We need a tracked firefighting robot with a water cannon, for brigades that now send people into warehouses, tunnels and chemical plants. An operator stands back and drives it by radio, with a cable as fallback. He needs a daylight picture and a heat picture all round, and gas readings. We'd build about 40 a year. It has to go through ordinary doorways and into a van, so keep it under 850 mm wide, 1,850 long and 1,000 high in travel position (whip antennas don't count), and under 350 kg.

It should do 1 m/s, turn on the spot, climb 30 degree slopes and stairs, and drag two charged 65 mm hoses, 30 m of each, over level concrete. Two hours on a charge, at 1.5 kW on average. IP65. It works close to the fire, so it must protect its own skin from radiant heat whenever the hoses are charged, even with the cannon off. If it gets stuck, it should be able to haul at its tail with 3 kN.

Water comes through two 65 mm hoses with KD65 couplings to GB 12514. Plan on 30 L/s with 8 bar at the cannon, and surges to 12 bar. I want 45 m of reach, anything from a solid jet to a wide fog, and aiming 80 degrees to either side and from 15 below level to 50 above. It must not fall over or swing its nozzle when the water comes on, and a stop button that a gloved palm can hit must halt the machine and shut off the cannon.

---

**What the water does to the machine**

I start with the recoil. At 8 bar water leaves at √(2 × 800,000 / 1,000) = 40 m/s if nothing is lost on the way, so I count on 30 L/s pushing back with 1.2 kN. A surge to 12 bar makes that 1.8 kN. Against it I have perhaps 300 kg, or 2.9 kN, with its centre taken near the middle.

The pitch axis of the cannon ends up 594 mm high and 358 ahead of centre. Firing ahead and 20 degrees down at 12 bar, the recoil tips the robot backwards with about 1,430 N m. Over a rear axle 330 behind centre, the weight resists with only 970. Something must reach further back.

**Short tracks to turn, long ones to climb**

Stairs also want length, but turning wants the opposite. One fixed track 1,440 long on the ground, at the full 850 width, needs about 1,130 N a side to turn on the spot (friction 0.7, rolling 0.1). A 660 mm track needs about 900, even at my narrower gauge. So I take 660 between the axles and put a tracked flipper on each of the four axle ends. Set 12 degrees down, they make a flat base about 1,440 long between tip axles; raised, they leave a robot about 1.3 m long. Front flippers alone would climb, but not hold the recoil. With the rear pair down the weight resists with about 2,100 N m, against 1,670 from the same shot about their tips.

Lifting the whole robot on four tips takes 736 N × 0.397 m = 292 N m each. Each flipper has its own 400 W motor, a 20:1 planetary stage and a 60:1 worm, rated 330 N m and 600 at peak. The reducer itself is rated 450. It turns at 3,000 / 1,200 = 2.5 rpm, or 15 degrees a second, and the worm and the motor's brake hold it without power.

The flipper shaft must pass through the driven wheel, so the wheel shaft is hollow, on two 65 mm tapered roller bearings, with the flipper shaft on needle bearings inside. Both are 42CrMo4. At 600 N m the flipper shaft sees about 155 MPa on the 27 mm left under its keyway. The reducer hangs on this shaft, and a slotted arm stops it turning, so the needle bearings alone keep the shaft in line.

That rules out a travel motor in line with the wheel. Two motors 267 long would not fit end to end anyway: even at 850 overall the hull would be only some 410 wide inside. They lie across the hull instead, one at the left rear and one at the right front, each driving its wheel by a 10B chain, 16 to 26 teeth. With the 25:1 planetary stage that gives 74 rpm, and a 1,000 mm track pitch line makes 1.2 m/s.

Rated torque is 175 N m a side, or 2,200 N in all. A 30 degree slope takes 1,470 for the weight and about 255 for rolling. The hoses take 60 m × 3.7 kg/m × 9.81 × 0.5 = 1,090 N, plus 290 for rolling. At the 400 N m peak the chain pulls 6.1 kN, against a breaking load of 22.2.

**A cannon that does not fight its own drives**

The jet line runs through the pitch axis and across the yaw axis, so recoil puts almost no torque on either. What remains is weight and seal friction: 10 kg at 0.2 m is 20 N m, and each drive gives 45. I considered spur gears with brakes. A worm with a lead angle of 4.8 degrees locks by itself at rest, so the nozzle should stay put when power fails. At 12 bar each swivel is pushed apart by 3.1 kN (57 mm seal), which a circlip and six screws carry.

The nozzle is a ring between a cone and a fixed baffle. Its 930 mm² passes 30 L/s at 34 m/s with a coefficient of 0.95, which takes 5.8 bar. About 2.1 bar more go on the way there: 0.7 in the two swivels' 50 mm bores, 1.0 in four bends, and 0.4 at the baffle's web and the pipe walls. A ring of 790 mm², enough with 8 bar right at it, would pass only 27 L/s. A sleeve sliding 14 mm gathers the cone into a jet or frees it as a 120 degree fog, so one nozzle does both.

Four sprayers keep the shell wet. Their pipe is tapped ahead of the main valve and has its own valve, so they run with the cannon off. Twenty-four 1.5 mm jets use roughly 1.2 L/s.

**Making forty a year**

No dies pay at this volume. The hull is 5052 plate, laser cut and welded; axle seats and rim are machined afterwards, because welding moves them. The shell is 1.5 mm DC01 steel, folded into flat facets, which needs no press tool. The wheels' discs and the arms are milled 6061, the shafts and the round parts of the swivels turned. The main pipe's bends are sand cast in A356, since a 76 mm tube cannot be bent to a 50 or 70 mm radius. Tracks, motors, reducers, valve, winch, cameras and all electronics but the control board are bought.

**Wires, assembly and service**

A 48 V, 65 Ah battery lies low between the axles. Leads leave the hull by sealed glands and run under the shell. Slack loops in heat sleeves serve the cannon, and a slip ring lets the camera head turn endlessly. The stop button drops the drives and the main contactor, but the valve motor stays live so that it can close.

The four axle cartridges go in first, then battery, travel drives, flipper drives, tracks and flippers. Electronics and lid close the hull; pipes, shell, cannon and cameras follow. The battery's fuse pulls out of the rear wall. Branch fuses and chains have hatches, though the chains are reached from below, with the robot stood on its flippers and propped. Battery and control board need the lid off, which means stripping the deck. I accept that because the battery charges in place.

**Against the brief**

- Size: met as modelled. 762 wide over the hub screws; 1,671 long with every track adjuster fully out; 921 high with the camera housings at their worst tilt. To be checked again with the taller hull and the side legs folded.
- Mass: 300 kg is an estimate, without the larger battery, the taller hull and the legs. To be weighed with them.
- Speed: met, 1.2 m/s. Turning, slope and hoses: met on torque; grip and stairs to be tested.
- Two hours: missed. 3.12 kWh / 1.5 kW = 2.1 h, but only from a new battery run flat; with 80% of its capacity left it lasts 1.7 h. To be tested. It needs a larger battery, of at least 3.0 / 0.8 = 3.75 kWh when new. The hull is full, so it must grow taller too, at a cost in mass; its new height and what stands on it have to be worked out.
- Tail pull: the winch is rated 4 kN. Its bracket is to be tested.
- Flow: not shown. 30 L/s takes 5.8 bar at the nozzle's ring and about 2.1 on the way there, 7.9 of the 8 at the cannon. The loss is an estimate, too rough for the 0.1 bar left; it has to be measured before release, and the ring opened further if it is higher. The slower jet costs some reach. Flow, reach and both spray patterns are to be tested.
- IP65 and heat: to be tested. The only pressure sensor lies downstream of the main valve, so with the cannon off it can't tell whether the hoses are charged. The controller must therefore hold the sprayers' valve open from switching on; that rule isn't in the model yet.
- Aiming: the axes reach 90 either side and from 20 down to 60 up, where the lamp nears the riser. With water on, the target is missed to the sides. Fired sideways and 20 down at 12 bar, the recoil tips with 1,300 N m against 1,060 of weight. So beyond 30 degrees of yaw the controller demands at least 20 up, where a full sideways shot tips with about 700.
- Stability: missed. The robot stands firm on level ground only, and only while the controller keeps that rule, lowers the rear flippers before the valve opens and throttles to 8 bar. There is no relief valve and no mechanical stop behind it. This is the trade-off I like least. It cannot stay: fold-out side legs must hold a 12 bar shot at every angle asked for, and hard-wired switches must bar the valve from opening until legs and rear flippers bear on the ground, and bar both from lifting until it is shut. The legs' reach and grip, also on slopes, have to be worked out; they cost mass, and driving with the water on.
- Nozzle steady when the water comes on: the recoil passes through both axes and the worms lock at rest. Whether they creep under the jet's vibration is to be tested, as there is no brake behind them.
- Stop: the drives drop at once, but the valve takes 90 / 15 = 6 s to shut. To be tested, as is the button's reach for a gloved palm; it stands on top of the tail.
- Couplings, radio and cable, and gas readings: met with bought units.
- Both pictures all round: not shown. The head turns endlessly, but with the cannon 40 degrees up its lamp stands about 880 mm high, above the cameras' axis at 784. How much it hides has to be worked out, and the lamp or the head moved to suit.

Two more weak spots. The level cameras pass the cannon with only about 6 mm to spare, so the controller also limits tilt at some yaw angles. And the keels sit 46 mm off the ground, so rubble between the tracks can ground it. Both stay open: the gap has to be worked out with the welded pipes' tolerances, and the buyer asked what rubble it must clear.

The model that follows still lacks the larger battery and taller hull, the side legs and their switches, and the rule for the sprayers' valve. I hold back its release until it has them all.

design.py (build123d, millimetres) builds the pieces and their assembly, and ends with product, the parts list, where each made piece names the folder of its shop programs. Its other words: bodies: what moves as one, the first standing still; joins: how the copies of a body hold; joints: a tree, each at 0 in the pose drawn; couples: gears, screws, belts and cables; rolls: how it runs on the floor; cables: drawn only; order: each copy with the way it comes from, and how far; show: about six seconds of the product at work; along: threaded on before the wire is fixed; yearly: how many are made in a year; spec: the ratings, loads, sizes and flows of such a product; drives: what moves each axis; tools: tool points with their payload. Part 1 of 6:

FILE: design.py
"""Tracked firefighting robot with four flippers. The front looks along -y; +x is the robot's left."""
from collections import defaultdict
from functools import cache
from math import acos, asin, atan, atan2, copysign, cos, degrees, hypot, pi, radians, sin, sqrt, tan

from build123d import *


# ---------------------------------------------------------------- sizes
PITCHES = {3: 0.5, 4: 0.7, 5: 0.8, 6: 1, 8: 1.25, 10: 1.5, 12: 1.75, 14: 1.5, 16: 1.5}
CLEAR = {3: 3.4, 4: 4.5, 5: 5.5, 6: 6.6, 8: 9, 10: 11, 12: 13}
SLIP = 0.06  # play of a pilot, taken off the shaft
GRIP, SHAFT_GRIP, CUP_GRIP, SOFT_GRIP = 0.02, 0.01, 0.04, 0.06  # interference of a bearing: in its housing (M7), on a small shaft (k5), of a drawn cup, in a large aluminium bore
CLINCH = {4: (5.4, 7.9, 2), 5: (6.4, 8.7, 2), 6: (8.7, 11, 4)}  # self-clinching nuts: hole, body and height
SEAL_CORD, DIMPLE = 2.5, 2  # of the O-rings; depth of a set screw's seat in a shaft

# Tracks: round teeth inside, a cleat over every second tooth
AXLE_Y, AXLE_Z, FLIPPER_L = 330, 175, 397
TOOTH_PITCH, BIG_TEETH, TIP_TEETH, MAIN_TRACK_TEETH, FLIPPER_TRACK_TEETH = 20, 50, 25, 116, 78
CORD_DEPTH, GROOVE_R, TOOTH_R, TOOTH_SINK = 1.4, 5.2, 4.7, 1
BIG_R, TIP_R = (n * TOOTH_PITCH / 2 / pi - CORD_DEPTH for n in (BIG_TEETH, TIP_TEETH))
CLEAT_H, CLEAT_W, CLEAT_SWEEP, RIB_H = 9, 7, 3, 8
BELT_T = AXLE_Z - CLEAT_H - BIG_R
MAIN_X, MAIN_W, FLIPPER_X, FLIPPER_W = 178, 96, 280, 80
TAPER = asin((BIG_R - TIP_R) / FLIPPER_L)

# Hull
HULL_X, HULL_Y, WALL, FLOOR_Z, FLOOR_T, RIM_Z, GASKET_GAP, GASKET_T, LID_T = 170, 420, 10, 83, 6, 316, 2, 2.5, 5
INSIDE_X, INSIDE_Y, BILGE_Z, LID_Z = HULL_X - WALL, HULL_Y - WALL, FLOOR_Z + FLOOR_T, RIM_Z + GASKET_GAP + LID_T
KEEL_Y, KEEL_Z = 180, 46
RIM_X, RIM_Y = HULL_X - WALL / 2, HULL_Y - WALL / 2
RIM_STOCK = 2  # on the walls and the mount blocks, which are faced after welding to one flat seat for the lid's gasket
SIDE_SCREWS_Y, END_SCREWS_X = range(-378, 379, 84), (-120, -55, 55, 120)
LID_SCREWS = [(s * RIM_X, y) for s in (1, -1) for y in SIDE_SCREWS_Y] + [(x, e * RIM_Y) for e in (1, -1) for x in END_SCREWS_X]
MOUNT_BLOCK, MOUNT_AT, MOUNT_PITCH, MOUNT_SPACER = (22, 76, 30), (149, -282), 52, (8.4, 14, GASKET_GAP)  # the monitor is bolted metal to metal, through the gasket, to a block in each side
MOUNT_SCREWS = [(s * MOUNT_AT[0], MOUNT_AT[1] + e * MOUNT_PITCH / 2) for s in (1, -1) for e in (1, -1)]
SUPPORT_SCREWS, VENT_AT, VENT_THREAD = [(x, z) for x in (-36, 36) for z in (270, 298)], (95, 345), 40  # the feed pipe's in the rear wall; the hull's vent
WELD_LAND = 6  # kept free above and below the floor for the 4 mm fillets of its seams
HATCH, HATCH_RIM, HATCH_T, FUSE_HATCH = (76, 116), 14, 4, (-94, -84)  # the clear opening of the service hatches; the one in the lid
CHAIN_HATCHES = [(s * (INSIDE_X - WELD_LAND - HATCH_RIM - HATCH[0] / 2), s * AXLE_Y) for s in (1, -1)]
HATCH_SCREWS = [(a * (HATCH[0] + HATCH_RIM) / 2, b * (HATCH[1] + HATCH_RIM) / 2) for a in (-1, 0, 1) for b in (-1, 0, 1) if a or b]

# Axle cartridge; its stations are distances from the hull's centre plane
HOUSING_PILOT, HOUSING_FLANGE, HOUSING_FLANGE_T, HOUSING_END, HOUSING_GROOVE = 112, 176, 9, 236, (120, 127.2, 1.9)  # the O-ring's groove is oval
HOUSING_SCREWS = [(u, v) for u in (-28, 0, 28) for v in (-71, 71)]
TAKE_UP, CHAIN_TAKE_UP, JACK_LUG = 8, 6, (12, 20, 12)  # an idler slides each way by 0.7% of its track, a motor outward by 1.9% of its chain
TRACK_JACK, CHAIN_JACK = (TAKE_UP + 2, 30), (4, 25)  # the gap before the lug, and the screw's length
LAND, LAND_Y = 0.5, AXLE_Y - HOUSING_FLANGE / 2 - TAKE_UP - 1  # the side plates' ends are faced after welding
LAND_X = HULL_X - LAND
FLANGE_X = LAND_X + HOUSING_FLANGE_T
TAPER_BEARING, NEEDLE_BEARING, AXLE_SEAL, SHAFT_SEAL = (65, 100, 23), (40, 47, 20), (75, 100, 10), (40, 47, 4)
OUTER_BEARING_X, SHAFT_START, SPROCKET_X, AXLE_NUT, TAB_WASHER_T = 202, 130, 144, (65, 85, 12), 1.5
WHEEL_FLANGE, WHEEL_FLANGE_T, WHEEL_PCD, POST_PCD = 100, 9, 84, 250
WHEEL_DOWEL, WHEEL_DOWELS_AT, DOWEL_HOLE = (8, 60), (72, 216), 8.05  # two dowels drive the discs, with 95 MPa of shear at 400 N m
NEEDLES_X, THRUST_T, COLLAR, COLLAR_PIN = (SHAFT_START + 1, 280), 2, (40, 63, 12), (6, 60)
AXLE_SPLINES, AXLE_SPLINE_W, AXLE_SPLINE_DEPTH, SPROCKET_PILOT = 4, 10, 5, 56.4  # the sprocket's four tongues bear 64 MPa at 400 N m
COLLAR_X = SHAFT_START - THRUST_T - COLLAR[2]
DISC_T, DISC_WEB, RIM_W, RING_T, RING_BORE = 25, 12, 15, 15, 216
RING_X, MAIN_DISC_X, INNER_DISC_X, OUTER_DISC_X = MAIN_X + 6, MAIN_X + MAIN_W - 1 - DISC_T, FLIPPER_X + 1, FLIPPER_X + FLIPPER_W - 1 - DISC_T
ARM_T, ARM_SQUARE = 20, 30
ARM_X = FLIPPER_X + (FLIPPER_W - ARM_T) / 2
ARM_ROOT_R, ARM_HUB, HUB_FLANGE, HUB_GRIP, HUB_SCREW = 52, (56, 9), (80, 4), 0.04, 10  # the arm's steel hub: its side and corner radius, its flange
END_FLOAT = 0.5  # of a flipper between its thrust washers: 0.2 to 0.8 over the stack's tolerance
SHAFT_END = ARM_X - THRUST_T - END_FLOAT
SPOKES, TIP_SPOKES, WINDOW_TURN, TIP_WINDOW_TURN = 5, 6, 14.4, 28.8
BIG_WINDOW = [(49, 14), (108, 45), (132, 22)]
SMALL_WINDOW, TIP_WINDOW = [(90, 0), (139, 31)], [(35, 6), (64, 16)]
CAP_D, CAP_STEP, CAP_T = 48, 38, 12
INNER_SPACER, OUTER_SPACER, CIRCLIP_T, CIRCLIP_GROOVE, CIRCLIP_LAND = (25.1, 74, 10), (25.1, 32, 3), 1.75, (49.5, 1.85), 6  # DIN 472 47x1.75
DISC_BEARING, DISC_BEARING_X, TIP_BEARING = (25, 47, 16), ARM_X + ARM_T + INNER_SPACER[2], (20, 47, 14)
DISC_SEAT, TIP_SEAT, TIP_BORE = round(DISC_BEARING[1] - GRIP, 2), round(TIP_BEARING[1] - GRIP, 2), TIP_BEARING[0] + 0.1

# Flipper; u runs from the axle to the tip, v across
LAP_START, ARM_END, LAP_W, LAP_SCREWS_U, TONGUE_T = 250, 322, 88, (272, 304), 12  # the tongue bears 2.4 kN sideways at the nose
TIP_TAKE_UP, JACK_V, TIP_JACK_L = 5, 55, 30  # the tip wheel slides each way by 0.6% of its track
COVER_POSTS, COVER_SCREWS = [(155, 98), (155, -98)], [(270, 74), (270, -74)]
GUIDE_L, GUIDE_H, GUIDE_FROM, GUIDE_SCREWS = 180, 12, 95, (-70, 70)
GUIDE_FACE = BIG_R - RIB_H - 0.5
SKIN, SKIN_R, SEAM = 1.5, 1.5, 0.04  # painted sheet, its bend radius, half a weld gap
INNER_COVER_X, COVER_X, COVER_RIDGE, COVER_GAP, COVER_INSET = 283, 355, (220, 35, 379), 6, 8.5
SKIRT_X, SKIRT_V, SKIRT_RIDGE, SKIRT_ARC = 268, 148, (48, 298), 182 + TAKE_UP  # the arches clear the flippers' cleats, and the facets an upright flipper's track, over the idler's whole take-up
SKIRT_CORNER = (AXLE_Y - round(sqrt(SKIRT_ARC ** 2 - SKIRT_V ** 2)), SKIRT_V)
SKIRT_POSTS = [(y, z) for y in (-95, 95) for z in (-115, 115)]

# Road rollers
ROLLER_D, ROLLER_W, ROLLER_X, ROLLERS_Y, ROLLER_BEARING = 80, 44, 202, (-155, 0, 155), (15, 32, 9)
ROLLER_V = BIG_R - RIB_H - ROLLER_D / 2
ROLLER_PAD, ROLLER_SHANK, ROLLER_STUD, AXLE_FLATS = (40, 74, 16), 28, 42, (24, 2)
ROLLER_HUB, ROLLER_SEAL, ROLLER_CAP = (44, 6, 13), (20, 32, 5), (32, 7)  # the hub stands out inboard for a lip seal, outboard for a cap

# Travel drive: 48 V 1.5 kW 3000 rpm, planetary 25:1, ISO 606 10B chain 16:26
CHAIN_PITCH, CHAIN_ROLLER, CHAIN_PIN, CHAIN_LINKS, PINION_TEETH, SPROCKET_TEETH, SPROCKET_W = 15.875, 10.16, (5.08, 19.6), 40, 16, 26, 9
CHAIN_X, SPROCKET_DISH = 137.5, (98, 112, 8)  # the chain runs 22.5 from the wall, room to push its connecting link in; the wheel sprocket is dished over its nut
TEETH_X = CHAIN_X - SPROCKET_W / 2
MOTOR_AT, MOTOR_FACE_X, MOTOR_L, MOTOR_PILOT, MOTOR_PCD, PINION_HUB = (-146.2, -27), 112, 267, 60, 90, (48, 14)
MOTOR_SEAT, MOTOR_GLAND, MOTOR_GLAND_AT, MOTOR_OUTLET = MOTOR_PILOT + 0.03, (26, 40), (66, -22, -239), (34, 22, 28)  # the M20 gland of the phases' fixed lead stands between the motor and the idler's axle
MOTOR_SPLINE = (6, 26, 32, 6)  # ISO 14 6x26x32: teeth, root, tip, width; 68 MPa at 246 N m
BRACKET_T, BRACKET_R, BRACKET_W, MOTOR_JACK_X = 8, 10, 110, 120  # the plate and the bend of the motors' and the winch's brackets
FLOOR_WASHER = (8.4, 24, 2)  # it covers its slot wherever the motor stands
BRACKET_SCREWS = [(MOTOR_AT[0] + u, INSIDE_X - WELD_LAND - FLOOR_WASHER[1] / 2) for u in (-38, 0, 38)]

# Flipper drive: 48 V 400 W 3000 rpm, planetary 20:1, worm 60:1
REDUCER_X, REDUCER_W, WORM_CENTRES, REDUCER_BORE, REDUCER_FLANGE, REDUCER_PCD = 59, 114, 75, 32, 105, 90
REDUCER_R, REDUCER_SIDE, REDUCER_BOSS, TORQUE_PCD = 70, 44, 84, 115  # the reducer hangs on the flipper shaft
TORQUE_T, TORQUE_AT, TORQUE_PIN, ANCHOR, ANCHOR_PITCH = 8, (170, 44), (16, 10), (52, 28), 32  # its torque arm ends on a shoulder screw, inboard of and above the axle
ANCHOR_X = REDUCER_X + REDUCER_SIDE + (TORQUE_T + TORQUE_PIN[1]) / 2
ANCHOR_SCREWS = [(e * (AXLE_Y - TORQUE_AT[0]) + u * ANCHOR_PITCH / 2, TORQUE_AT[1]) for e in (1, -1) for u in (1, -1)]

# Electrics in the hull
BATTERY, PAD_GAP, PAD_T, STRAP_T, STRAP_X, STRAP_FOOT_Y, STRAP_SCREWS_X = (308, 244, 120), 6, 9, 3, 118, 148, (-80, 0, 80)
STRAP_Z, STRAP_LEG_X = BILGE_Z + BATTERY[2] + PAD_GAP + STRAP_T, 100  # the strap's legs stand between the motors' brackets
TRAY_Z, TRAY_T, TRAY_Y, TRAY_POSTS = 283, 3, 202, [(x, y) for x in (-106, 106) for y in (-100, 100)]
DRIVER_Z, TRAVEL_DRIVER, FLIPPER_DRIVER, FLIPPER_DRIVER_Y, FLIPPER_DRIVER_EARS = 270, (130, 76, 30), (100, 70, 28), 168, 26
BOARD, BOARD_T, BOARD_AT, BOARD_LIFT = (180, 110), 1.6, (0, 125), 5
BOARD_HOLES = [(s * (BOARD[0] / 2 - 5), e * (BOARD[1] / 2 - 5)) for s in (1, 0, -1) for e in (1, -1)]
BOARD_PEGS = [(-66, -48.4), (-20, -50.4), (20, -50.4), (66, -50.4), (-66.8, 50.4), (-53.1, 50.4), (-24, 50.4), (54.7, 50.4), (65.4, 50.4)]  # of the Molex sockets
BOARD_PLUGS = {"supply": (-66, -1), "contactor": (-20, -1), "right CAN": (20, -1), "left CAN": (66, -1), "deck": (-60, 1), "stop": (-24, 1), "motors": (60, 1)}  # along the front or rear edge
CONVERTER, CONVERTERS_AT, BUS_BAR, BUS_BAR_AT = (70, 100, 24), [(-10, -137), (64, -137)], (50, 100, 20), (-75, -84)  # the branch fuses lie under the lid's hatch
CONTACTOR, CONTACTOR_AT, TERMINALS, TERMINALS_Y = (44, 50, 40), (0, -60), (48, 20, 28), 100
FUSE, FUSE_FLANGE, FUSE_AT, FUSE_SCREWS = (28, 48, 30), (42, 76, 3), (-133, 242), [(x, z) for x in (-15, 15) for z in (-32, 32)]  # in the rear wall
TRAY_HOLES, TRAY_HOLE = [(0, 40), (0, -62)], (50, 36)
KEY_AT, CHARGE_AT, TETHER_AT, SWITCH_HOLE, WINCH_GLAND = (138, 298), (-138, 298), (-102, 298), 22.5, (96, 300)
WINCH_Z, WINCH_Y, WINCH_SCREWS, WINCH_FEET_X = 232, 482, [(x, z) for x in (-138, 138) for z in (116, 146)], 62
WINCH_SHELF_Z = WINCH_Z - 52
GLANDS_AT, GLAND_ENDS = [(-140, 290), (140, 290), (104, -45), (-62, 235), (-100, 235)], (-8, 25)
JUNCTION, JUNCTION_AT, COMPUTER, COMPUTER_AT = (64, 224, 45), (113, 100), (70, 110, 50), (-114, 80)
RADIO, RADIO_AT, DETECTOR, DETECTOR_AT = (64, 70, 35), (-95, 335), (70, 50, 34), (0, -345)

# Shell: corners of its inside, on the left
DECK_Z = 500
NOSE_LOW, NOSE_HIGH, NOSE_CORNER = (86, -513, 346), (69, -460, 404), (175, -455, 299)
DECK_FRONT, DECK_CREST, DECK_REAR, TAIL_TOP = (122, -324, 443), (138, -22, DECK_Z - SKIN), (138, 315, DECK_Z - SKIN), (120, 452, 461)
WING_X, WING_Z, HEM_Z, RIDGE_X, RIDGE_Z, RIDGE_REAR_Y = 275.5, 411, 356, 157, 481, 195
WING_FRONT_Y, WING_STEP_Y, WING_REAR_Y, WING_HEM_Y, WING_PEAK, TAIL_CORNER = -256, -92, 392, -274, (212, 400), (205, 440)
WING_VENTS_Y, STEP_VENTS_Y, TAIL_VENTS_Y, VENT_W = range(212, 333, 40), range(-235, -114, 30), range(350, 426, 25), 3
WING_SCREWS_X, WING_SCREWS_Y, NOSE_POST, NOSE_POST_D, DECK_POST, STEP_SCREW = 163, (19, 168), (154, -364), 24, (100, -338), (200, 365)
DECK_VENTS_X, DECK_VENTS_Y, SCALLOP_X, SCALLOP_W, CHEEK_SCALLOP, DECK_SCALLOP_Y = (84, 96, 108), (-110, -50), (173, 183), 7, ((146, -390), (150, -380)), (-368, -356)  # the scallops beside the screws are cut through
STOP_Y, STOP_LAND, STOP_ROOM = 362, 28, 40  # the stop button stands on the tail, where a palm strikes it from above
PANEL_GAP, RIB_FOOT_X, STEP_LUG_T, TAIL_SCREW, TAIL_HOLE = 0.6, 146, 8, (88, 384), (-32, 420)  # round the side covers, and what carries them and the tail
SPRAYERS_X, SPRAYERS_Y, SPRAYERS_Z, SPRAYER_H, SPRAYER_BORE, BRANCH_R, LOOM_HOLE = 117, (-174, 278), (462, 503), 45, 5, 36, (-62, -120)
ANTENNAS, ANTENNA_Z, ANTENNA_L = [(122, 332), (122, 376), (-122, 332)], 455, 540
BEACON_Y, BEACON_D, BEACON_H, BEACON_PCD = 222, 80, (84, 148), 50
PANEL_FOOT = (172, -431, 80)
LOUVRES = [(308, 72), (282, 81), (256, 90), (230, 99), (204, 108), (178, 117), (152, 126)]
LOUVRE_W, LOUVRE_GAP, BODY_CAMERA_Z, HEADLAMP_AT, HEADLAMP_D, PANEL_POSTS = 6, 52, 132, (138, 272), 48, ((122, 307), (148, 102))

# Monitor; the barrel's s runs from the pitch axis to the mouth, v across and up
PIPE_D, PIPE_BORE, PIPE_Z, PIPE_END_Y, VALVE_Y, VALVE_L, INLET_AT, INLET_SPLAY = 76, 62, 367, 440, 456, 76, (60, 44), 12
FEED_WALL, BRANCH_D, BRANCH_WALL, BRANCH_THREAD = 5, 12, 3, 12
SPRAY_AT, SPRAY_D, SPRAY_WALL, SPRAY_Y, SPRAY_CAP_T, SPRAY_STAYS_Y = (46, 413), 22, 4, (-184, 312), 3, (-130, 235)  # the sprayers' own main, beside the feed pipe
SPRAY_THREAD, SPRAY_THREAD_L, SPRAY_BORE, SPRAY_VALVE_L, SPRAY_TAP_X = 16, 11, 11, 56, 70  # ISO 9974 M16x1.5 ports; the tapping lies ahead of the main valve
HOSE_THREAD, HOSE_THREAD_L, HOSE_PITCH = 75.18, 16, 2.309  # G2 1/2
YAW_Y, YAW_TOP_Z, RISER_R, RISER_Z, TIGHT_R = -235, 556, 70, 682, 50
PITCH_Y, PITCH_Z, PITCH_FACE_X, ELEVATION = -358, 594, -62, 40
SWIVEL_D, SWIVEL_L, SWIVEL_LIP, SWIVEL_BEARING, SWIVEL_JOURNAL, SWIVEL_BORE = 100, 72, 6, (65, 85, 10), 57, 50
SWIVEL_CLIP_T, SWIVEL_GROOVE, SWIVEL_KEY = 2.5, (62, 2.65), (6, 3.5)  # DIN 471 65x2.5; the keyway's width and depth
LIP_BORE, LIP_CORD, WEEP_D = PIPE_D + 0.4, 2, 3  # an O-ring in the lip keeps the weather out
LIP_GROOVE = (PIPE_D + 1.7 * LIP_CORD, 2.6)
WHEEL_L, WHEEL_FACE, WORM_DEPTH, SWIVEL_SCREWS_DEPTH, NECK_L, SENSOR_Z = 20, 14, 24, 60, 12, 448
WORM_MODULE, WORM_PITCH_D, WORM_TEETH, WORM_BEARING, WORM_BOX, WORM_SCREWS = 1.5, 18, 53, (12, 28, 8), (92, 48), 19
WORM_LEAD_ANGLE = atan(WORM_MODULE / WORM_PITCH_D)
WORM_Y = (WORM_MODULE * WORM_TEETH / cos(WORM_LEAD_ANGLE) + WORM_PITCH_D) / 2
SWIVEL_SEAT, WORM_SEAT, WHEEL_BORE = round(SWIVEL_BEARING[1] - GRIP, 2), round(WORM_BEARING[1] - GRIP, 2), SWIVEL_BEARING[0] + 0.05
SEAT_DEPTH = SWIVEL_LIP + 2 * SWIVEL_BEARING[2] + WHEEL_L
SEAT_END, WHEEL_D, WHEEL_HUB, WORM_BACKLASH, WORM_CROWN, WORM_WRAP = SEAT_DEPTH + 7.5, 84, 75, 0.2, 0.6, 54
BASE_FLANGE, BASE_FLANGE_Z, TRESTLE_T, BASE_SCREWS = 156, 426, 5, [(x, y) for x in (-58, 58) for y in (-35, 35)]
LOOP_X = PITCH_FACE_X - SWIVEL_L - 10
LINK_L = hypot(PITCH_Y - YAW_Y, PITCH_Z - RISER_Z) - 2 * TIGHT_R
EYE_R, EYE_HOLE, EYE_T, YAW_EYE, PITCH_EYE = 58, 15, 5, (120, 606), (-90, 4.5)  # cable eyes; where they stand round and along their pipes
BARREL_D, BARREL_S, BOX_V, BOX_S, TUBE_D, BARREL_PCD = 100, (78, 184), (-86, 24), 132, 68, 89
BOX_W = 118
SLEEVE_D, SLEEVE_S, SLEEVE_FLARE, SLEEVE_FLARE_L, SLEEVE_STROKE, SLEEVE_BANDS, MOUTH_S = 84, (110, 290), 100, 7, 14, (236, 246), 270
MOUTH_BORE, MOUTH_LIP, MOUTH_GAP, FOG_ANGLE, BAFFLE_D, BAFFLE_STEM = 54, 64, 5.8, 60, 56, 17  # a ring of 930 mm2: 30 L/s with 8 bar at the cannon's foot and 5.8 at the ring, as a jet or as a fog of 120 degrees
ROD_V, ACTUATOR_V, ACTUATOR_SCREWS, PIN_S, WEB_S = -64, -84, [(x, v) for x in (-33, 33) for v in (-78, -60)], 120, (228, 246)
ROD_SPACER = (6.4, 12, 15)
LAMP_V, LAMP_S, LAMP_D, LAMP_BEZEL_D, LAMP_TAIL_D, LAMP_SCREWS_S = 126, (60, 92, 172, 228), 104, 110, 88, (114, 150)
RIB_V, RIB_W, RIB_SCREWS = 68, 16, [(62, 104), (62, 160)]
FLUTES, FLUTE_D, FLUTE_DEPTH, LAMP_TAIL_GRIP = 6, 12, 1.5, 20  # the grips of the lamp's bezel and tail

# Camera head
PAN_Y, BASE_PLATE, BASE_T, BASE_PITCH, PEDESTAL_D, PEDESTAL_Z, PEDESTAL_BORE, PEDESTAL_PCD = 80, 172, 20, 140, 136, 607, 112, 124
NECK_D, NECK_Z, NECK_PCD, HEAD_BOX, HEAD_PLATE_T, HEAD_TOP_Z, TILT_Z = 80, 655, 56, (108, 110), 8, 848, 784
HEAD_WALL, HEAD_SIDE, PAN_SEAL, TILT_SEAL, WIPER_WALL, WIPER_SEAL = 9, 13, (28, 40, 7), (28, 37, 4), 5, (4, 1.5)
HEAD_SCREWS = [(s * (HEAD_BOX[0] - HEAD_SIDE) / 2, y) for s in (1, -1) for y in (-36, 36)]
POD_X, POD_W, POD_H, POD_FLAT, POD_WALL, POD_Y, POD_PLATE_T = 109, 100, 116, 66, 4, (-124, 124), 6
POD_SCREW_IN, POD_SCREW_V, STUB_PCD, LENS_SCREW_X, WINDOW_D, THERMAL_D, WINDOW_T, WIPER_V, WIPER_TURN = 6, 16, 41, 36, 54, 36, 3, -43, 38
THERMAL_DOME, DOME_T = (30, 5), 2
GEAR_MODULE, GEAR_TEETH, GEAR_PINION, GEAR_W, GEAR_L, GEAR_HUB, GEAR_SCREWS, GEAR_WINDOW = 1, 64, 20, 10, 50, 38, (17, 43), 30
GEAR_CENTRES, HEAD_BEARING, PAN_GEAR_Z, SMALL_MOTOR_SCREWS, SLIP_RING_PCD = GEAR_MODULE * (GEAR_TEETH + GEAR_PINION) / 2, (25, 37, 7), DECK_Z + BASE_T + 3, 14, 34
HEAD_SEAT, HEAD_SHAFT = round(HEAD_BEARING[1] - GRIP, 2), HEAD_BEARING[0] + SHAFT_GRIP
TILT_SEAT, SEAL_GRIP = HEAD_BEARING[1] + 0.02, 0.2  # H7, in which the tilt bearings' standing rings slide; the DIN 3760 oversize of their seals' rubber case
TILT_BRACKET_X, TILT_FEET, GEAR_BACKLASH, BASE_FLOOR = -GEAR_WINDOW + GEAR_W + 3, [(8, -22), (8, 22)], 0.08, 11


# ---------------------------------------------------------------- common features
UP, DOWN = (Align.CENTER, Align.CENTER, Align.MIN), (Align.CENTER, Align.CENTER, Align.MAX)
CUT = Mode.SUBTRACT
X, Y, Z = Vector(1, 0, 0), Vector(0, 1, 0), Vector(0, 0, 1)


def frame(origin, z=(0, 0, 1), x=None):
    return Location(Plane(origin=origin, x_dir=x, z_dir=z))


def polar(r, angle):
    return r * cos(radians(angle)), r * sin(radians(angle))


def ring_of(pcd, count, start=0):
    return [polar(pcd / 2, start + 360 * k / count) for k in range(count)]


def both_sides(half):
    """An outline that is symmetric about x, from its upper half."""
    return [(x, -y) for x, y in half if y] + half[::-1]


def outline(points, radius=0, plane=Plane.XY):
    """A sketch through points, with rounded corners."""
    turn = sum(a[0] * b[1] - a[1] * b[0] for a, b in zip(points, points[1:] + points[:1]))
    with BuildSketch(plane) as sketch:
        Polygon(*(points if turn > 0 else points[::-1]), align=None)
        if radius:
            fillet(sketch.vertices(), radius)
    return sketch.sketch


def half_section(*corners):
    """The section of a round piece about z: (diameter, z), or (diameter, z, chamfer)."""
    spots, points = [Vector(c[0] / 2, c[1]) for c in corners], []
    for k, (corner, spot) in enumerate(zip(corners, spots)):
        beside = (spots[k - 1], spots[(k + 1) % len(spots)])
        points += [spot + (other - spot).normalized() * corner[2] for other in beside] if len(corner) > 2 else [spot]
    return outline([(p.X, p.Y) for p in points], plane=Plane.XZ)


def tube_section(bore, outside, length, edge=0):
    return half_section(*[(*c, edge) if edge and c[0] else c for c in ((bore, 0), (outside, 0), (outside, length), (bore, length))])


def bent_section(points, thickness, radius, plane):
    """The section of a bent strip, from the corners of its middle line."""
    with BuildSketch(plane) as sketch:
        with BuildLine():
            FilletPolyline(*points, radius=radius + thickness / 2)
        trace(line_width=thickness)
    return sketch.sketch


@cache
def tap_room(m, depth, through):
    pilot, tip = m - PITCHES[m], depth + 2.5 * PITCHES[m]
    below = [(0, -depth)] if through else [(pilot, -depth), (pilot, -tip), (0, -tip - 0.3 * pilot)]
    with BuildPart() as room:
        revolve(half_section((0, 0), (m, 0), (m, -depth), *below), Axis.Z)
    return room.part


def drill(d, depth):
    """A plain hole down from each location."""
    Cylinder(d / 2, depth, align=DOWN, mode=CUT)


def drill_blind(d, depth):
    """With the drill's point."""
    add(revolve(half_section((0, 0), (d, 0), (d, -depth), (0, -depth - 0.3 * d)), Axis.Z, mode=Mode.PRIVATE), mode=CUT)


def tap(m, depth, through=False):
    """A tapped hole down from each location; a blind one is drilled on past its thread."""
    add(tap_room(m, depth, through), mode=CUT)


def dimple(m, depth):
    """The drilled seat in which a set screw's point bears at depth."""
    drill_blind(m + 0.1, depth - 0.4)


def circlip_groove():
    """Down from each location."""
    drill(*CIRCLIP_GROOVE)


def countersink(m, depth):
    """The seat and the clearance hole of an ISO 10642 screw."""
    Cone(CLEAR[m] / 2, 1.12 * m, 1.12 * m - CLEAR[m] / 2, align=DOWN, mode=CUT)
    drill(CLEAR[m], depth)


def involute(module, teeth, backlash, helix=0):
    """Teeth of 20 degrees: their base, root and tip radius, and half a tooth's angle as a function of the radius."""
    pitch = module * teeth / cos(helix) / 2
    pressure = atan(tan(radians(20)) / cos(helix))
    base, root, tip = pitch * cos(pressure), pitch - 1.25 * module, pitch + module
    return base, root, tip, lambda r: degrees(pi / 2 / teeth - backlash / 2 / pitch + tan(pressure) - pressure - tan(a := acos(min(base / r, 1))) + a)


def gear_section(module, teeth, backlash):
    """One tooth lies on +x."""
    base, root, tip, half = involute(module, teeth, backlash)
    start = max(base, root)
    with BuildSketch() as sketch:
        with BuildLine():
            for k in range(teeth):
                at, following = 360 * k / teeth, 360 * (k + 1) / teeth
                for side in (-1, 1):
                    ThreePointArc(*[polar(r, at + side * half(r)) for r in (start, (start + tip) / 2, tip)])
                    if start > root:
                        Line(polar(root, at + side * half(root)), polar(start, at + side * half(start)))
                RadiusArc(polar(tip, at - half(tip)), polar(tip, at + half(tip)), -tip)
                RadiusArc(polar(root, at + half(root)), polar(root, following - half(root)), -root)
        make_face()
    return sketch.sketch


# Faceted sheet: a facet is a tuple of its inside corners, anticlockwise from outside
def normal(facet):
    corners = [Vector(c) for c in facet]
    return sum((a.cross(b) for a, b in zip(corners, corners[1:] + corners[:1])), Vector()).normalized()


def on(facet, x=None, y=None, z=None):
    """The point of a facet's plane that has two given coordinates."""
    n, given = tuple(normal(facet)), (x, y, z)
    free = given.index(None)
    value = facet[0][free] - sum(n[k] * (given[k] - facet[0][k]) for k in range(3) if k != free) / n[free]
    return tuple(value if v is None else v for v in given)


def other_side(point):
    return (-point[0], point[1], point[2])


def outside_of(facet, point, along=None):
    """A frame on the painted face of a facet, over a point of its inside."""
    return frame(Vector(point) + normal(facet) * SKIN, normal(facet), along)


def sides(facet):
    return list(zip(facet, facet[1:] + facet[:1]))


def fold_sheet(facets, folds, neighbours=(), apart=(), relief=4):
    """Adds facets and the bends between the pairs in folds. Other shared sides are weld seams, or open gaps to the facets in apart; a corner of three facets is relieved."""
    across = {(b, a): facet for facet in (*neighbours, *facets) for a, b in sides(facet)}
    bent = {pair for i, j in folds for pair in ((facets[i], facets[j]), (facets[j], facets[i]))}
    crowded = {c for facet in facets for c in facet if sum(c in other for other in facets) > 2}
    flats, solids = [], []

    def crease(facet, a, b):
        n, m = normal(facet), normal(across[a, b])
        return atan2(n.cross(m).dot((Vector(b) - Vector(a)).normalized()), n.dot(m))

    def setback(facet, a, b):
        if (a, b) not in across:
            return 0
        angle, folded = crease(facet, a, b), (facet, across[a, b]) in bent
        return tan(abs(angle) / 2) * (SKIN * (angle < 0) + SKIN_R * folded) + (0 if folded else PANEL_GAP if across[a, b] in apart else SEAM)

    for facet in facets:
        plane = Plane(origin=facet[0], z_dir=normal(facet))
        lines = []
        for a, b in sides(facet):
            p, q = plane.to_local_coords(Vector(a)), plane.to_local_coords(Vector(b))
            way = (q - p).normalized()
            lines.append((p + Vector(-way.Y, way.X) * setback(facet, a, b), way))
        corners = [p + u * ((q - p).cross(v).Z / u.cross(v).Z) for (p, u), (q, v) in zip(lines[-1:] + lines, lines)]
        with BuildSketch(plane) as flat:
            Polygon(*[(c.X, c.Y) for c in corners], align=None)
            for corner in crowded.intersection(facet):
                with Locations(plane.to_local_coords(Vector(corner))):
                    Circle(relief, mode=CUT)
        flats.append(flat.sketch)
        solids.append(Solid.extrude(flat.sketch.face(), normal(facet) * SKIN))
    for i, j in folds:
        a, b = next(side for side in sides(facets[i]) if across.get(side) == facets[j])
        way, n, angle = (Vector(b) - Vector(a)).normalized(), normal(facets[i]), crease(facets[i], a, b)
        spans = []
        for k, side in ((i, (a, b)), (j, (b, a))):
            reach = [(p.dot(way), p.cross(way).length) for p in (v.center() - Vector(a) for v in flats[k].vertices())]
            spans.append(sorted(s for s, off in reach if abs(off - setback(facets[k], *side)) < 1e-4))
        edge = Vector(a) + n.cross(way) * setback(facets[i], a, b)
        p, q = (edge + way * s for s in (max(spans[0][0], spans[1][0]), min(spans[0][-1], spans[1][-1])))
        axis = Axis(p - n * SKIN_R, way) if angle > 0 else Axis(p + n * (SKIN_R + SKIN), -way)
        solids.append(Solid.revolve(Face(Wire.make_polygon([p, q, q + n * SKIN, p + n * SKIN])), abs(degrees(angle)), axis))
    add(solids[0].fuse(*solids[1:], tol=1e-4))


def slot(facet, start, end, width):
    """A vent between two points of a facet."""
    way = Vector(end) - Vector(start)
    with BuildSketch(Plane(outside_of(facet, (Vector(start) + Vector(end)) / 2, way))) as vent:
        SlotCenterToCenter(way.length, width)
    extrude(vent.sketch, amount=-SKIN, mode=CUT)


def upright_hole(facet, point, d):
    """An opening, cut square to the sheet, through which an upright round piece passes."""
    n = normal(facet)
    with BuildSketch(Plane(outside_of(facet, point, Vector(1, 0, 0)))) as opening:
        SlotOverall(d / n.Z + 2 * SKIN * abs(n.Y) + 0.5, d, rotation=90)
    extrude(opening.sketch, amount=-SKIN, mode=CUT)


def post_frame(foot, axis, facet):
    """Where a mitred post stands, its length, and the angle of its mitre against a facet."""
    n, axis = normal(facet), Vector(axis)
    lean = n - axis * n.dot(axis)
    return frame(foot, axis, lean), (Vector(facet[0]) - Vector(foot)).dot(n) / axis.dot(n), degrees(acos(n.dot(axis)))


def mitred_post(d, length, mitre, foot_thread=None):
    """A round bar whose end carries a slanting sheet on an M5 screw."""
    with BuildPart() as part:
        Cylinder(d / 2, length + 2 * d, align=UP)
        seat = Pos(0, 0, length) * Rot(0, mitre, 0)
        split(bisect_by=Plane(seat), keep=Keep.BOTTOM)
        with Locations(seat):
            tap(5, 8)
        if foot_thread:
            with Locations(Rot(180, 0, 0)):
                tap(*foot_thread)
    return part.part


# ---------------------------------------------------------------- standard parts
CAP_HEADS = {3: 5.5, 4: 7, 5: 8.5, 6: 10, 8: 13, 10: 16}
BUTTON_HEADS = {3: (5.7, 1.65), 4: (7.6, 2.2), 5: (9.5, 2.75), 6: (10.5, 3.3), 8: (14, 4.4)}
FLANGES = {4: (9.4, 0.8), 6: (13.6, 1.2), 8: (17.8, 1.5)}
NUTS = {4: (7, 3.2), 8: (13, 6.8, 12.2, 9.2), 12: (18, 10.8, 16.9, 14.4)}  # across flats, high; the collar and the top of a nylon insert
SCREW_KINDS = {"Cap screw": "ISO4762", "Button screw": "ISO7380", "Countersunk screw": "ISO10642", "Set screw": "ISO4026"}


def make_screw(kind, m, length):
    wide, high = BUTTON_HEADS[m] if kind in ("Button screw", "Sealing screw") else (CAP_HEADS[m], m)
    flange, rim = FLANGES.get(m, (0, 0))
    head, top = {
        "Cap screw": ([(m, 0), (wide, 0), (wide, high, m / 10)], high),
        "Button screw": ([(m, 0), (wide, 0), (wide, 0.15 * high), (0.88 * wide, 0.45 * high), (0.68 * wide, 0.8 * high), (0.45 * wide, high)], high),
        "Sealing screw": ([(m, 0), (flange, 0), (flange, rim), (0.9 * wide, rim), (0.68 * wide, 0.8 * high), (0.45 * wide, high)], high),
        "Countersunk screw": ([(m, -0.62 * m), (2.24 * m, 0)], 0),
        "Set screw": ([(m, 0)], 0)}[kind]
    with BuildPart() as part:
        revolve(half_section((0, -length), (m, -length, min(0.12 * m, 0.6)), *head, (0, top)), Axis.Z)
        with BuildSketch(Plane.XY.offset(top)):
            RegularPolygon(m * (0.46 if kind == "Cap screw" else 0.29 if kind == "Set screw" else 0.35), 6)
        extrude(amount=-0.4 * m, mode=CUT)
    return part.part


def make_nut(m):
    across, high, *insert = NUTS[m]
    with BuildPart() as part:
        with BuildSketch():
            RegularPolygon(across / 2, 6, major_radius=False)
        extrude(amount=high)
        if insert:
            collar, top = insert
            revolve(half_section((0, high), (collar, high), (0.85 * collar, top), (0, top)), Axis.Z)
        Cylinder(m / 2, 2 * high, align=UP, mode=CUT)
    return part.part


def make_clinch_nut(m):
    hole, body, high = CLINCH[m]
    with BuildPart() as part:
        revolve(half_section((m, -0.9), (hole, -0.9), (hole, 0), (body, 0), (body, high), (m, high)), Axis.Z)
    return part.part


def make_clinch_stud(m, length):
    with BuildPart() as part:
        revolve(half_section((0, 0), (m, 0), (m, length, 0.12 * m), (0, length)), Axis.Z)
    return part.part


def make_circlip():
    """DIN 472, as it sits in its groove."""
    with BuildPart() as part:
        with BuildSketch():
            Circle(CIRCLIP_GROOVE[0] / 2)
            with Locations((1, 0)):
                Circle(21.3, mode=CUT)
            with Locations(polar(20.4, 25), polar(20.4, -25)):
                Circle(3.1)
                Circle(1.25, mode=CUT)
            with Locations((CIRCLIP_GROOVE[0] / 2, 0)):
                Rectangle(12, 12, mode=CUT)
        extrude(amount=CIRCLIP_T)
    return part.part


def make_shaft_circlip():
    """DIN 471, as it sits in its groove."""
    r = SWIVEL_GROOVE[0] / 2
    with BuildPart() as part:
        with BuildSketch():
            with Locations((-1.5, 0)):
                Circle(r + 4.8)
            with Locations(polar(r + 3.9, 11), polar(r + 3.9, -11)):
                Circle(4)
                Circle(1.5, mode=CUT)
            Circle(r, mode=CUT)
            with Locations((r, 0)):
                Rectangle(20, 7, mode=CUT)
        extrude(amount=SWIVEL_CLIP_T)
    return part.part


def make_shoulder_screw():
    """M12 under its shoulder; the head bears at z = 0."""
    d, length = TORQUE_PIN
    with BuildPart() as part:
        revolve(half_section((0, -length - 18), (12, -length - 18, 1), (12, -length), (d, -length), (d, 0), (24, 0), (24, 11, 1), (0, 11)), Axis.Z)
        with BuildSketch(Plane.XY.offset(11)):
            RegularPolygon(4, 6, major_radius=False)
        extrude(amount=-6, mode=CUT)
    return part.part


def make_ring(bore, outside, width, edge=0):
    """Washers, seals, needle bearings and spacers."""
    with BuildPart() as part:
        revolve(tube_section(bore, outside, width, edge), Axis.Z)
    return part.part


def race(bore, outside):
    return bore + 0.32 * (outside - bore)


def make_inner_ring(bore, outside, width):
    with BuildPart() as part:
        revolve(half_section((bore, 0, 0.3), (race(bore, outside), 0), (race(bore, outside), width), (bore, width, 0.3)), Axis.Z)
    return part.part


def make_outer_ring(bore, outside, width):
    """With its rolling elements and shields."""
    inner, shield = race(bore, outside) + 0.1, bore + 0.72 * (outside - bore)
    with BuildPart() as part:
        revolve(half_section((inner, 0.3), (shield, 0.3), (shield, 0), (outside, 0, 0.3), (outside, width, 0.3), (shield, width), (shield, width - 0.3), (inner, width - 0.3)), Axis.Z)
    return part.part


def make_lock_nut(bore, outside, width):
    """DIN 981."""
    with BuildPart() as part:
        revolve(half_section((bore, 0), (outside, 0, 1), (outside, width - 3), (bore + 7, width), (bore, width)), Axis.Z)
        with PolarLocations(outside / 2, 4):
            Box(6, 7, width, align=UP, mode=CUT)
    return part.part


def make_tab_washer():
    """DIN 5406 MB13: its tongue lies in the shaft's keyway, one tab is bent into the nut."""
    with BuildPart() as part:
        revolve(tube_section(AXLE_NUT[0] + 0.2, 81, TAB_WASHER_T), Axis.Z)
        with Locations((AXLE_NUT[0] / 2 - 1, 0)):
            Box(4, 8, TAB_WASHER_T, align=UP)
        with Locations((AXLE_NUT[1] / 2 - 2, 0, TAB_WASHER_T)):
            Box(TAB_WASHER_T, 6.5, 8, align=DOWN)
    return part.part


def make_key(width, height, length, form="A"):
    """DIN 6885, with round (A) or square (B) ends; it lies along z, its back on x = 0."""
    with BuildPart() as part:
        with BuildSketch(Plane.YZ):
            SlotOverall(length, width, rotation=90) if form == "A" else Rectangle(width, length)
        extrude(amount=height)
    return part.part


def keyway(radius, width, depth, start, end, turn=0):
    """A key seat in a shaft along z, turned from +x."""
    with BuildSketch(Plane.YZ.rotated((0, 0, turn)).offset(radius - depth)) as seat:
        with Locations((0, (start + end) / 2)):
            SlotOverall(abs(end - start), width, rotation=90)
    extrude(seat.sketch, amount=depth + 1, mode=CUT)


def hub_keyway(width, reach, start, end):
    with Locations((reach / 2, 0, start)):
        Box(reach, width, end - start, align=UP, mode=CUT)


def make_o_ring(bore, cord):
    with BuildPart() as part:
        Torus((bore + cord) / 2, cord / 2)
    return part.part


def make_cartridge_seal():
    """An O-ring, as it lies in its oval groove."""
    with BuildSketch() as groove:
        SlotCenterToCenter(4 * TAKE_UP, HOUSING_GROOVE[0] + SEAL_CORD)
    path = groove.sketch.wire()
    with BuildPart() as part:
        with BuildSketch(Plane(path @ 0, z_dir=path % 0)):
            Circle(SEAL_CORD / 2)
        sweep(path=path)
    return part.part


def make_vent():
    """M40x1.5 under its cap. Its membrane breathes, and lets go before the lid is strained."""
    with BuildPart() as part:
        revolve(half_section((32, -12), (VENT_THREAD, -12, 1), (VENT_THREAD, 0), (52, 0), (52, 12, 2), (0, 12), (0, 4), (32, 4)), Axis.Z)
    return part.part


def make_gland():
    with BuildPart() as part:
        revolve(half_section((10.5, -8), (16, -8), (16, 0), (19, 0), (19, 3.5), (15.2, 3.5), (15.2, 5.5), (21.2, 5.5), (21.2, 19), (15.2, 25), (10.5, 25)), Axis.Z)
        with BuildSketch():
            RegularPolygon(9.5, 6, major_radius=False)
            Circle(8, mode=CUT)
        extrude(amount=3.5)
    return part.part


def ears(size, offset=0):
    """The two screw holes of a boxed unit, beyond the ends of its longer side."""
    reach = max(size[:2]) / 2 + 7
    return [(s * reach, offset) if size[0] > size[1] else (offset, s * reach) for s in (1, -1)]


def facing(way, *points):
    return [frame(point, way) for point in points]


# Keyed sockets of the bought units, and the M8 studs of the main circuit: diameter, length, and where each stands
SOCKETS = {
    "Battery": (12, 4, facing(Z, *[(x, TERMINALS_Y, BATTERY[2] + TERMINALS[2]) for x in (-14, 14)]) + facing(Y, (0, TERMINALS_Y + TERMINALS[1] / 2, BATTERY[2] + 21))),
    "Main fuse": (12, 3, facing(-Z, *[(0, y, -FUSE[2]) for y in (0, -15, 15)])),
    "Contactor": (12, 3, facing(Y, (0, CONTACTOR[1] / 2, 13), (-13, CONTACTOR[1] / 2, 30)) + facing(Z, (0, -10, CONTACTOR[2]))),
    "Bus bar": (12, 3, [*facing(X, *[(BUS_BAR[0] / 2, y, 13) for y in (42, 29, 16, 3)]), *facing(-X, *[(-BUS_BAR[0] / 2, y, 13) for y in (16, 3)]),
                        *[frame((x, e * BUS_BAR[1] / 2, 13.5), Y * e) for e in (1, -1) for x in (-16, 0, 16)]]),
    **dict.fromkeys(("24 V converter", "12 V converter"), (12, 4, [frame((18 * e, e * CONVERTER[1] / 2, 11), Y * e) for e in (-1, 1)])),
    "Travel driver": (12, 4, facing(Z, *[(x, y, TRAVEL_DRIVER[2]) for x, y in ((0, 29), (-46, 29), (46, 29), (-26, -12), (0, -28))])),
    "Flipper driver": (10, 4, [*facing(Z, *[(x, 27, FLIPPER_DRIVER[2]) for x in (0, -31, 31)]), *[frame((s * FLIPPER_DRIVER[0] / 2, y, 17), X * s) for s in (1, -1) for y in (-28, -12)]]),
    "Travel motor": (15, 25, facing(Y, (28, 47, -237))),
    "Phases": (*MOTOR_GLAND, facing(Y, MOTOR_GLAND_AT)),
    "Flipper motor": (10, 5, facing(Y, (-8, 30, 150), (8, 30, 150))),
    "Reducer case": (8, 5, facing(-Y, (REDUCER_R + 6, -6, 0))),
    "Junction box": (12, 3, facing(Z, *[(x, y, JUNCTION[2]) for y in range(-96, 25, 24) for x in (-22, 0, 22)])),
    "Trunk": (23, 3, facing(Z, *[(x, y, JUNCTION[2]) for x in (17, -17) for y in (56, 94)])),
    "Computer": (12, 3, [frame((x, e * COMPUTER[1] / 2, z), Y * e) for e in (1, -1) for x, z in ((-18, 38), (-18, 16), (18, 30))]),
    "Radio": (10, 2, facing(-Y, *[(x, -RADIO[1] / 2, 20) for x in (-8, 20)]) + facing(Y, *[(x, RADIO[1] / 2, 20) for x in (-20, 0, 20)])),
    "Gas detector": (12, 3, facing(Y, (24, DETECTOR[1] / 2, 18))),
    "Pressure sensor": (12, 6, facing(Z, (0, 0, 48))),
    "Body camera": (8, 4, facing(Y, (0, 19, 10))),
    "Winch": (12, 4, facing(Z, (WINCH_GLAND[0], 0, 37), (122, 0, 37))),
    "Valve": (10, 4, facing(-Y, (-TAIL_HOLE[0], 76, 24))),
    "Spray valve": (10, 4, facing(-Z, (-52, 0, 2))),
    "Swivel motor": (8, 5, facing(-Y, (0, -22, 14))),
    "Worm encoder": (8, 5, facing(Y, (0, 22, 20))),
    "Sleeve actuator": (8, 5, facing(-X, (-23, ACTUATOR_V, 20))),
    "Head motor": (6, 3, facing(Y, (0, 18, -42))),
    "Zoom camera": (6, 3, facing(Z, (10, 0, 90))),
    "Thermal camera": (6, 3, facing(Z, (10, 0, 50)))}


def add_sockets(name):
    d, length, seats = SOCKETS[name]
    with Locations(*[seat * Pos(0, 0, -1) for seat in seats]):
        Cylinder(d / 2, length + 1, align=UP)

def make_unit(name, size, fins=0, offset=0):
    """A bought box on a base 3 thick with two ears."""
    with BuildPart() as part:
        Box(*size, align=UP)
        chamfer(part.edges().filter_by(Axis.Z), 2)
        with BuildSketch(), Locations(Vector(ears(size, offset)[0]) - Vector(ears(size)[0])):
            SlotCenterToCenter(2 * hypot(*ears(size)[0]), 14, rotation=0 if size[0] > size[1] else 90)
        extrude(amount=3)
        with Locations(*[(x, y, 3) for x, y in ears(size, offset)]):
            drill(CLEAR[4], 3)
        if fins:
            with Locations((0, 0, size[2])), GridLocations(size[0] / (fins + 1), 0, fins, 1):
                Box(4, size[1], 3, align=DOWN, mode=CUT)
        add_sockets(name)
    return part.part


# ---------------------------------------------------------------- hull
DRIVERS = {"Travel driver": (TRAVEL_DRIVER, 0, [0]), "Flipper driver": (FLIPPER_DRIVER, FLIPPER_DRIVER_EARS, [-FLIPPER_DRIVER_Y, FLIPPER_DRIVER_Y])}  # size, height of the ears, stations


def driver_screws():
    return [(y + u, DRIVER_Z - AXLE_Z + v) for size, offset, at in DRIVERS.values() for y in at for u, v in ears(size, offset)]


def make_side_plate():
    """x runs along the hull, y up from the axles, z outward."""
    low, keel, top = FLOOR_Z - AXLE_Z, KEEL_Z - AXLE_Z, RIM_Z - AXLE_Z
    half = [(KEEL_Y, keel), (KEEL_Y + low - keel, low), (HULL_Y, low), (HULL_Y, top)]
    with BuildPart() as part:
        extrude(outline(half + [(-x, y) for x, y in half[::-1]]), amount=WALL)
        with BuildSketch():
            with Locations((AXLE_Y, 0)):
                Circle(HOUSING_PILOT / 2)
            with Locations((-AXLE_Y, 0)):
                SlotCenterToCenter(2 * TAKE_UP, HOUSING_PILOT)  # the idler's cartridge slides here to tension the track
        extrude(amount=WALL, mode=CUT)
        with Locations(*[(e * (LAND_Y + HULL_Y) / 2, 0, WALL) for e in (1, -1)]):
            Box(HULL_Y - LAND_Y, RIM_Z, LAND, align=DOWN, mode=CUT)
        for m, places in ((6, SKIRT_POSTS), (8, ANCHOR_SCREWS)):
            with Locations(*[(*at, WALL) for at in places]):
                drill(CLEAR[m], WALL)
        with Locations((AXLE_Y, 0, WALL), (-AXLE_Y, 0, WALL)), Locations(*HOUSING_SCREWS):
            tap(8, WALL, through=True)
        with Locations(*[(y, -ROLLER_V, WALL) for y in ROLLERS_Y]):
            drill(CLEAR[12], WALL)
        with Locations(*[Pos(*at) * Rot(180, 0, 0) for at in driver_screws()]):
            tap(4, 6)
        with Locations(*[frame((y, top, WALL / 2), (0, 1, 0)) for y in SIDE_SCREWS_Y]):
            tap(5, 12)
    return part.part


def end_wall(holes=(), threads=(), blind=(), windows=()):
    """x runs across the hull, y up from the ground, z outward."""
    with BuildPart() as part:
        with Locations((0, (FLOOR_Z + RIM_Z) / 2)):
            Box(2 * INSIDE_X, RIM_Z - FLOOR_Z, WALL, align=UP)
        for d, at in holes:
            with Locations((*at, WALL)):
                drill(d, WALL)
        for size, at in windows:
            with BuildSketch(), Locations(at):
                RectangleRounded(*size, 6)
            extrude(amount=WALL, mode=CUT)
        for m, at in threads:
            with Locations((*at, WALL)):
                tap(m, WALL, through=True)
        for at in blind:
            with Locations((*at, WALL)):
                tap(4, 6)
        with Locations(*[frame((x, RIM_Z, WALL / 2), (0, 1, 0)) for x in END_SCREWS_X]):
            tap(5, 12)
    return part.part


def make_front_wall():
    return end_wall(blind=[(x, BODY_CAMERA_Z) for x in (-28, 28)])


def make_rear_wall():
    panel = [(SWITCH_HOLE, (-x, z)) for x, z in (KEY_AT, CHARGE_AT, TETHER_AT)]
    threads = [(16, (-WINCH_GLAND[0], WINCH_GLAND[1])), *[(8, at) for at in WINCH_SCREWS + SUPPORT_SCREWS]]
    x, z = FUSE_AT
    return end_wall(panel, threads, [(u - x, v + z) for u, v in FUSE_SCREWS], [((FUSE[0] + 1, FUSE[1] + 1), (-x, z))])


def make_mount_block():
    """Its top lies flush with the hull's rim."""
    with BuildPart() as part:
        Box(*MOUNT_BLOCK, align=DOWN)
        with GridLocations(0, MOUNT_PITCH, 1, 2):
            tap(8, 21)
    return part.part


MOTOR_SCREWS = [(s * (x - back), s * (AXLE_Y + u)) for s in (1, -1) for back in (0, MOTOR_L) for u, x in BRACKET_SCREWS]
STRAP_SCREWS = [(x, e * STRAP_FOOT_Y) for x in STRAP_SCREWS_X for e in (1, -1)]


def hatchway(at, thickness):
    """The opening of a service hatch and its tapped holes, in a plate that lies on z = 0."""
    with BuildSketch() as opening, Locations(at):
        RectangleRounded(*HATCH, 10)
    extrude(opening.sketch, amount=thickness, mode=CUT)
    with Locations((*at, thickness)), Locations(*HATCH_SCREWS):
        tap(4, thickness, through=True)


def hatch_outline():
    with BuildSketch() as sketch:
        RectangleRounded(HATCH[0] + 2 * HATCH_RIM, HATCH[1] + 2 * HATCH_RIM, HATCH_RIM / 2)
        with Locations(*HATCH_SCREWS):
            Circle(CLEAR[4] / 2, mode=CUT)
    return sketch.sketch


def make_hatch():
    with BuildPart() as part:
        extrude(hatch_outline(), amount=HATCH_T)
    return part.part


def make_hatch_gasket():
    """As cut; the hatch squeezes it by a fifth."""
    with BuildPart() as part:
        with BuildSketch():
            add(hatch_outline())
            RectangleRounded(*HATCH, 10, mode=CUT)
        extrude(amount=GASKET_T)
    return part.part


def make_floor():
    """The motors slide in its slots to tension the chains. Over each hatch lie a chain's lower run and its jack screw."""
    with BuildPart() as part:
        with BuildSketch():
            Rectangle(2 * INSIDE_X, 2 * INSIDE_Y)
            with Locations(*STRAP_SCREWS):
                Circle(CLEAR[6] / 2, mode=CUT)
            with Locations(*[(x, y - copysign(CHAIN_TAKE_UP / 2, y)) for x, y in MOTOR_SCREWS]):
                SlotCenterToCenter(CHAIN_TAKE_UP, CLEAR[8], rotation=90, mode=CUT)
        extrude(amount=FLOOR_T)
        for at in CHAIN_HATCHES:
            hatchway(at, FLOOR_T)
    return part.part


CAMERA_POSTS = [(s * BASE_PITCH / 2, PAN_Y + e * BASE_PITCH / 2) for s in (1, -1) for e in (1, -1)]
LID_UNITS = [(JUNCTION, JUNCTION_AT), (COMPUTER, COMPUTER_AT), (RADIO, RADIO_AT), (DETECTOR, DETECTOR_AT)]


def make_lid():
    with BuildPart() as part:
        with BuildSketch():
            RectangleRounded(2 * HULL_X, 2 * HULL_Y, 12)
            for d, places in ((CLEAR[5], LID_SCREWS), (CLEAR[8], CAMERA_POSTS + MOUNT_SCREWS), (VENT_THREAD + 0.5, [VENT_AT])):
                with Locations(*places):
                    Circle(d / 2, mode=CUT)
        extrude(amount=LID_T)
        hatchway(FUSE_HATCH, LID_T)
        with Locations(*[(*at, LID_T) for at in GLANDS_AT]):
            tap(16, LID_T, through=True)
        with Locations(*[(at[0] + x, at[1] + y, LID_T) for size, at in LID_UNITS for x, y in ears(size)]):
            tap(4, LID_T, through=True)
    return part.part


def make_lid_gasket():
    """As cut; the lid squeezes it by a fifth."""
    with BuildPart() as part:
        with BuildSketch():
            RectangleRounded(2 * HULL_X, 2 * HULL_Y, 12)
            RectangleRounded(2 * INSIDE_X - 4, 2 * INSIDE_Y - 4, 4, mode=CUT)
            with Locations(MOUNT_AT, (-MOUNT_AT[0], MOUNT_AT[1])):
                Rectangle(*MOUNT_BLOCK[:2])
            with Locations(*MOUNT_SCREWS):
                Circle(MOUNT_SPACER[1] / 2, mode=CUT)
            with Locations(*LID_SCREWS):
                Circle(CLEAR[5] / 2, mode=CUT)
        extrude(amount=GASKET_T)
    return part.part


# ---------------------------------------------------------------- axle cartridge (z is the distance from the hull's centre plane)
def make_axle_housing():
    """Its oval O-ring encloses the side plate's slot at both ends of the take-up."""
    seat, inner, (narrow, wide, deep) = TAPER_BEARING[1] - SOFT_GRIP, INSIDE_X + TAPER_BEARING[2], HOUSING_GROOVE
    with BuildPart() as part:
        revolve(half_section((seat, INSIDE_X, 0.8), (HOUSING_PILOT - SLIP, INSIDE_X, 1), (HOUSING_PILOT - SLIP, LAND_X), (HOUSING_FLANGE, LAND_X, 0.5), (HOUSING_FLANGE, FLANGE_X, 1),
                             (114, FLANGE_X), (114, HOUSING_END, 1), (seat, HOUSING_END, 1), (seat, OUTER_BEARING_X), (92, OUTER_BEARING_X), (92, inner), (seat, inner)), Axis.Z)
        with BuildSketch(Plane.XY.offset(LAND_X)), Locations(*HOUSING_SCREWS):
            SlotCenterToCenter(2 * TAKE_UP, CLEAR[8])
        extrude(amount=HOUSING_FLANGE_T, mode=CUT)
        with BuildSketch(Plane.XY.offset(LAND_X)):
            SlotCenterToCenter(4 * TAKE_UP, wide)
            SlotCenterToCenter(4 * TAKE_UP, narrow, mode=CUT)
        extrude(amount=deep, mode=CUT)
    return part.part


WHEEL_DOWELS = [polar(WHEEL_PCD / 2, angle) for angle in WHEEL_DOWELS_AT]
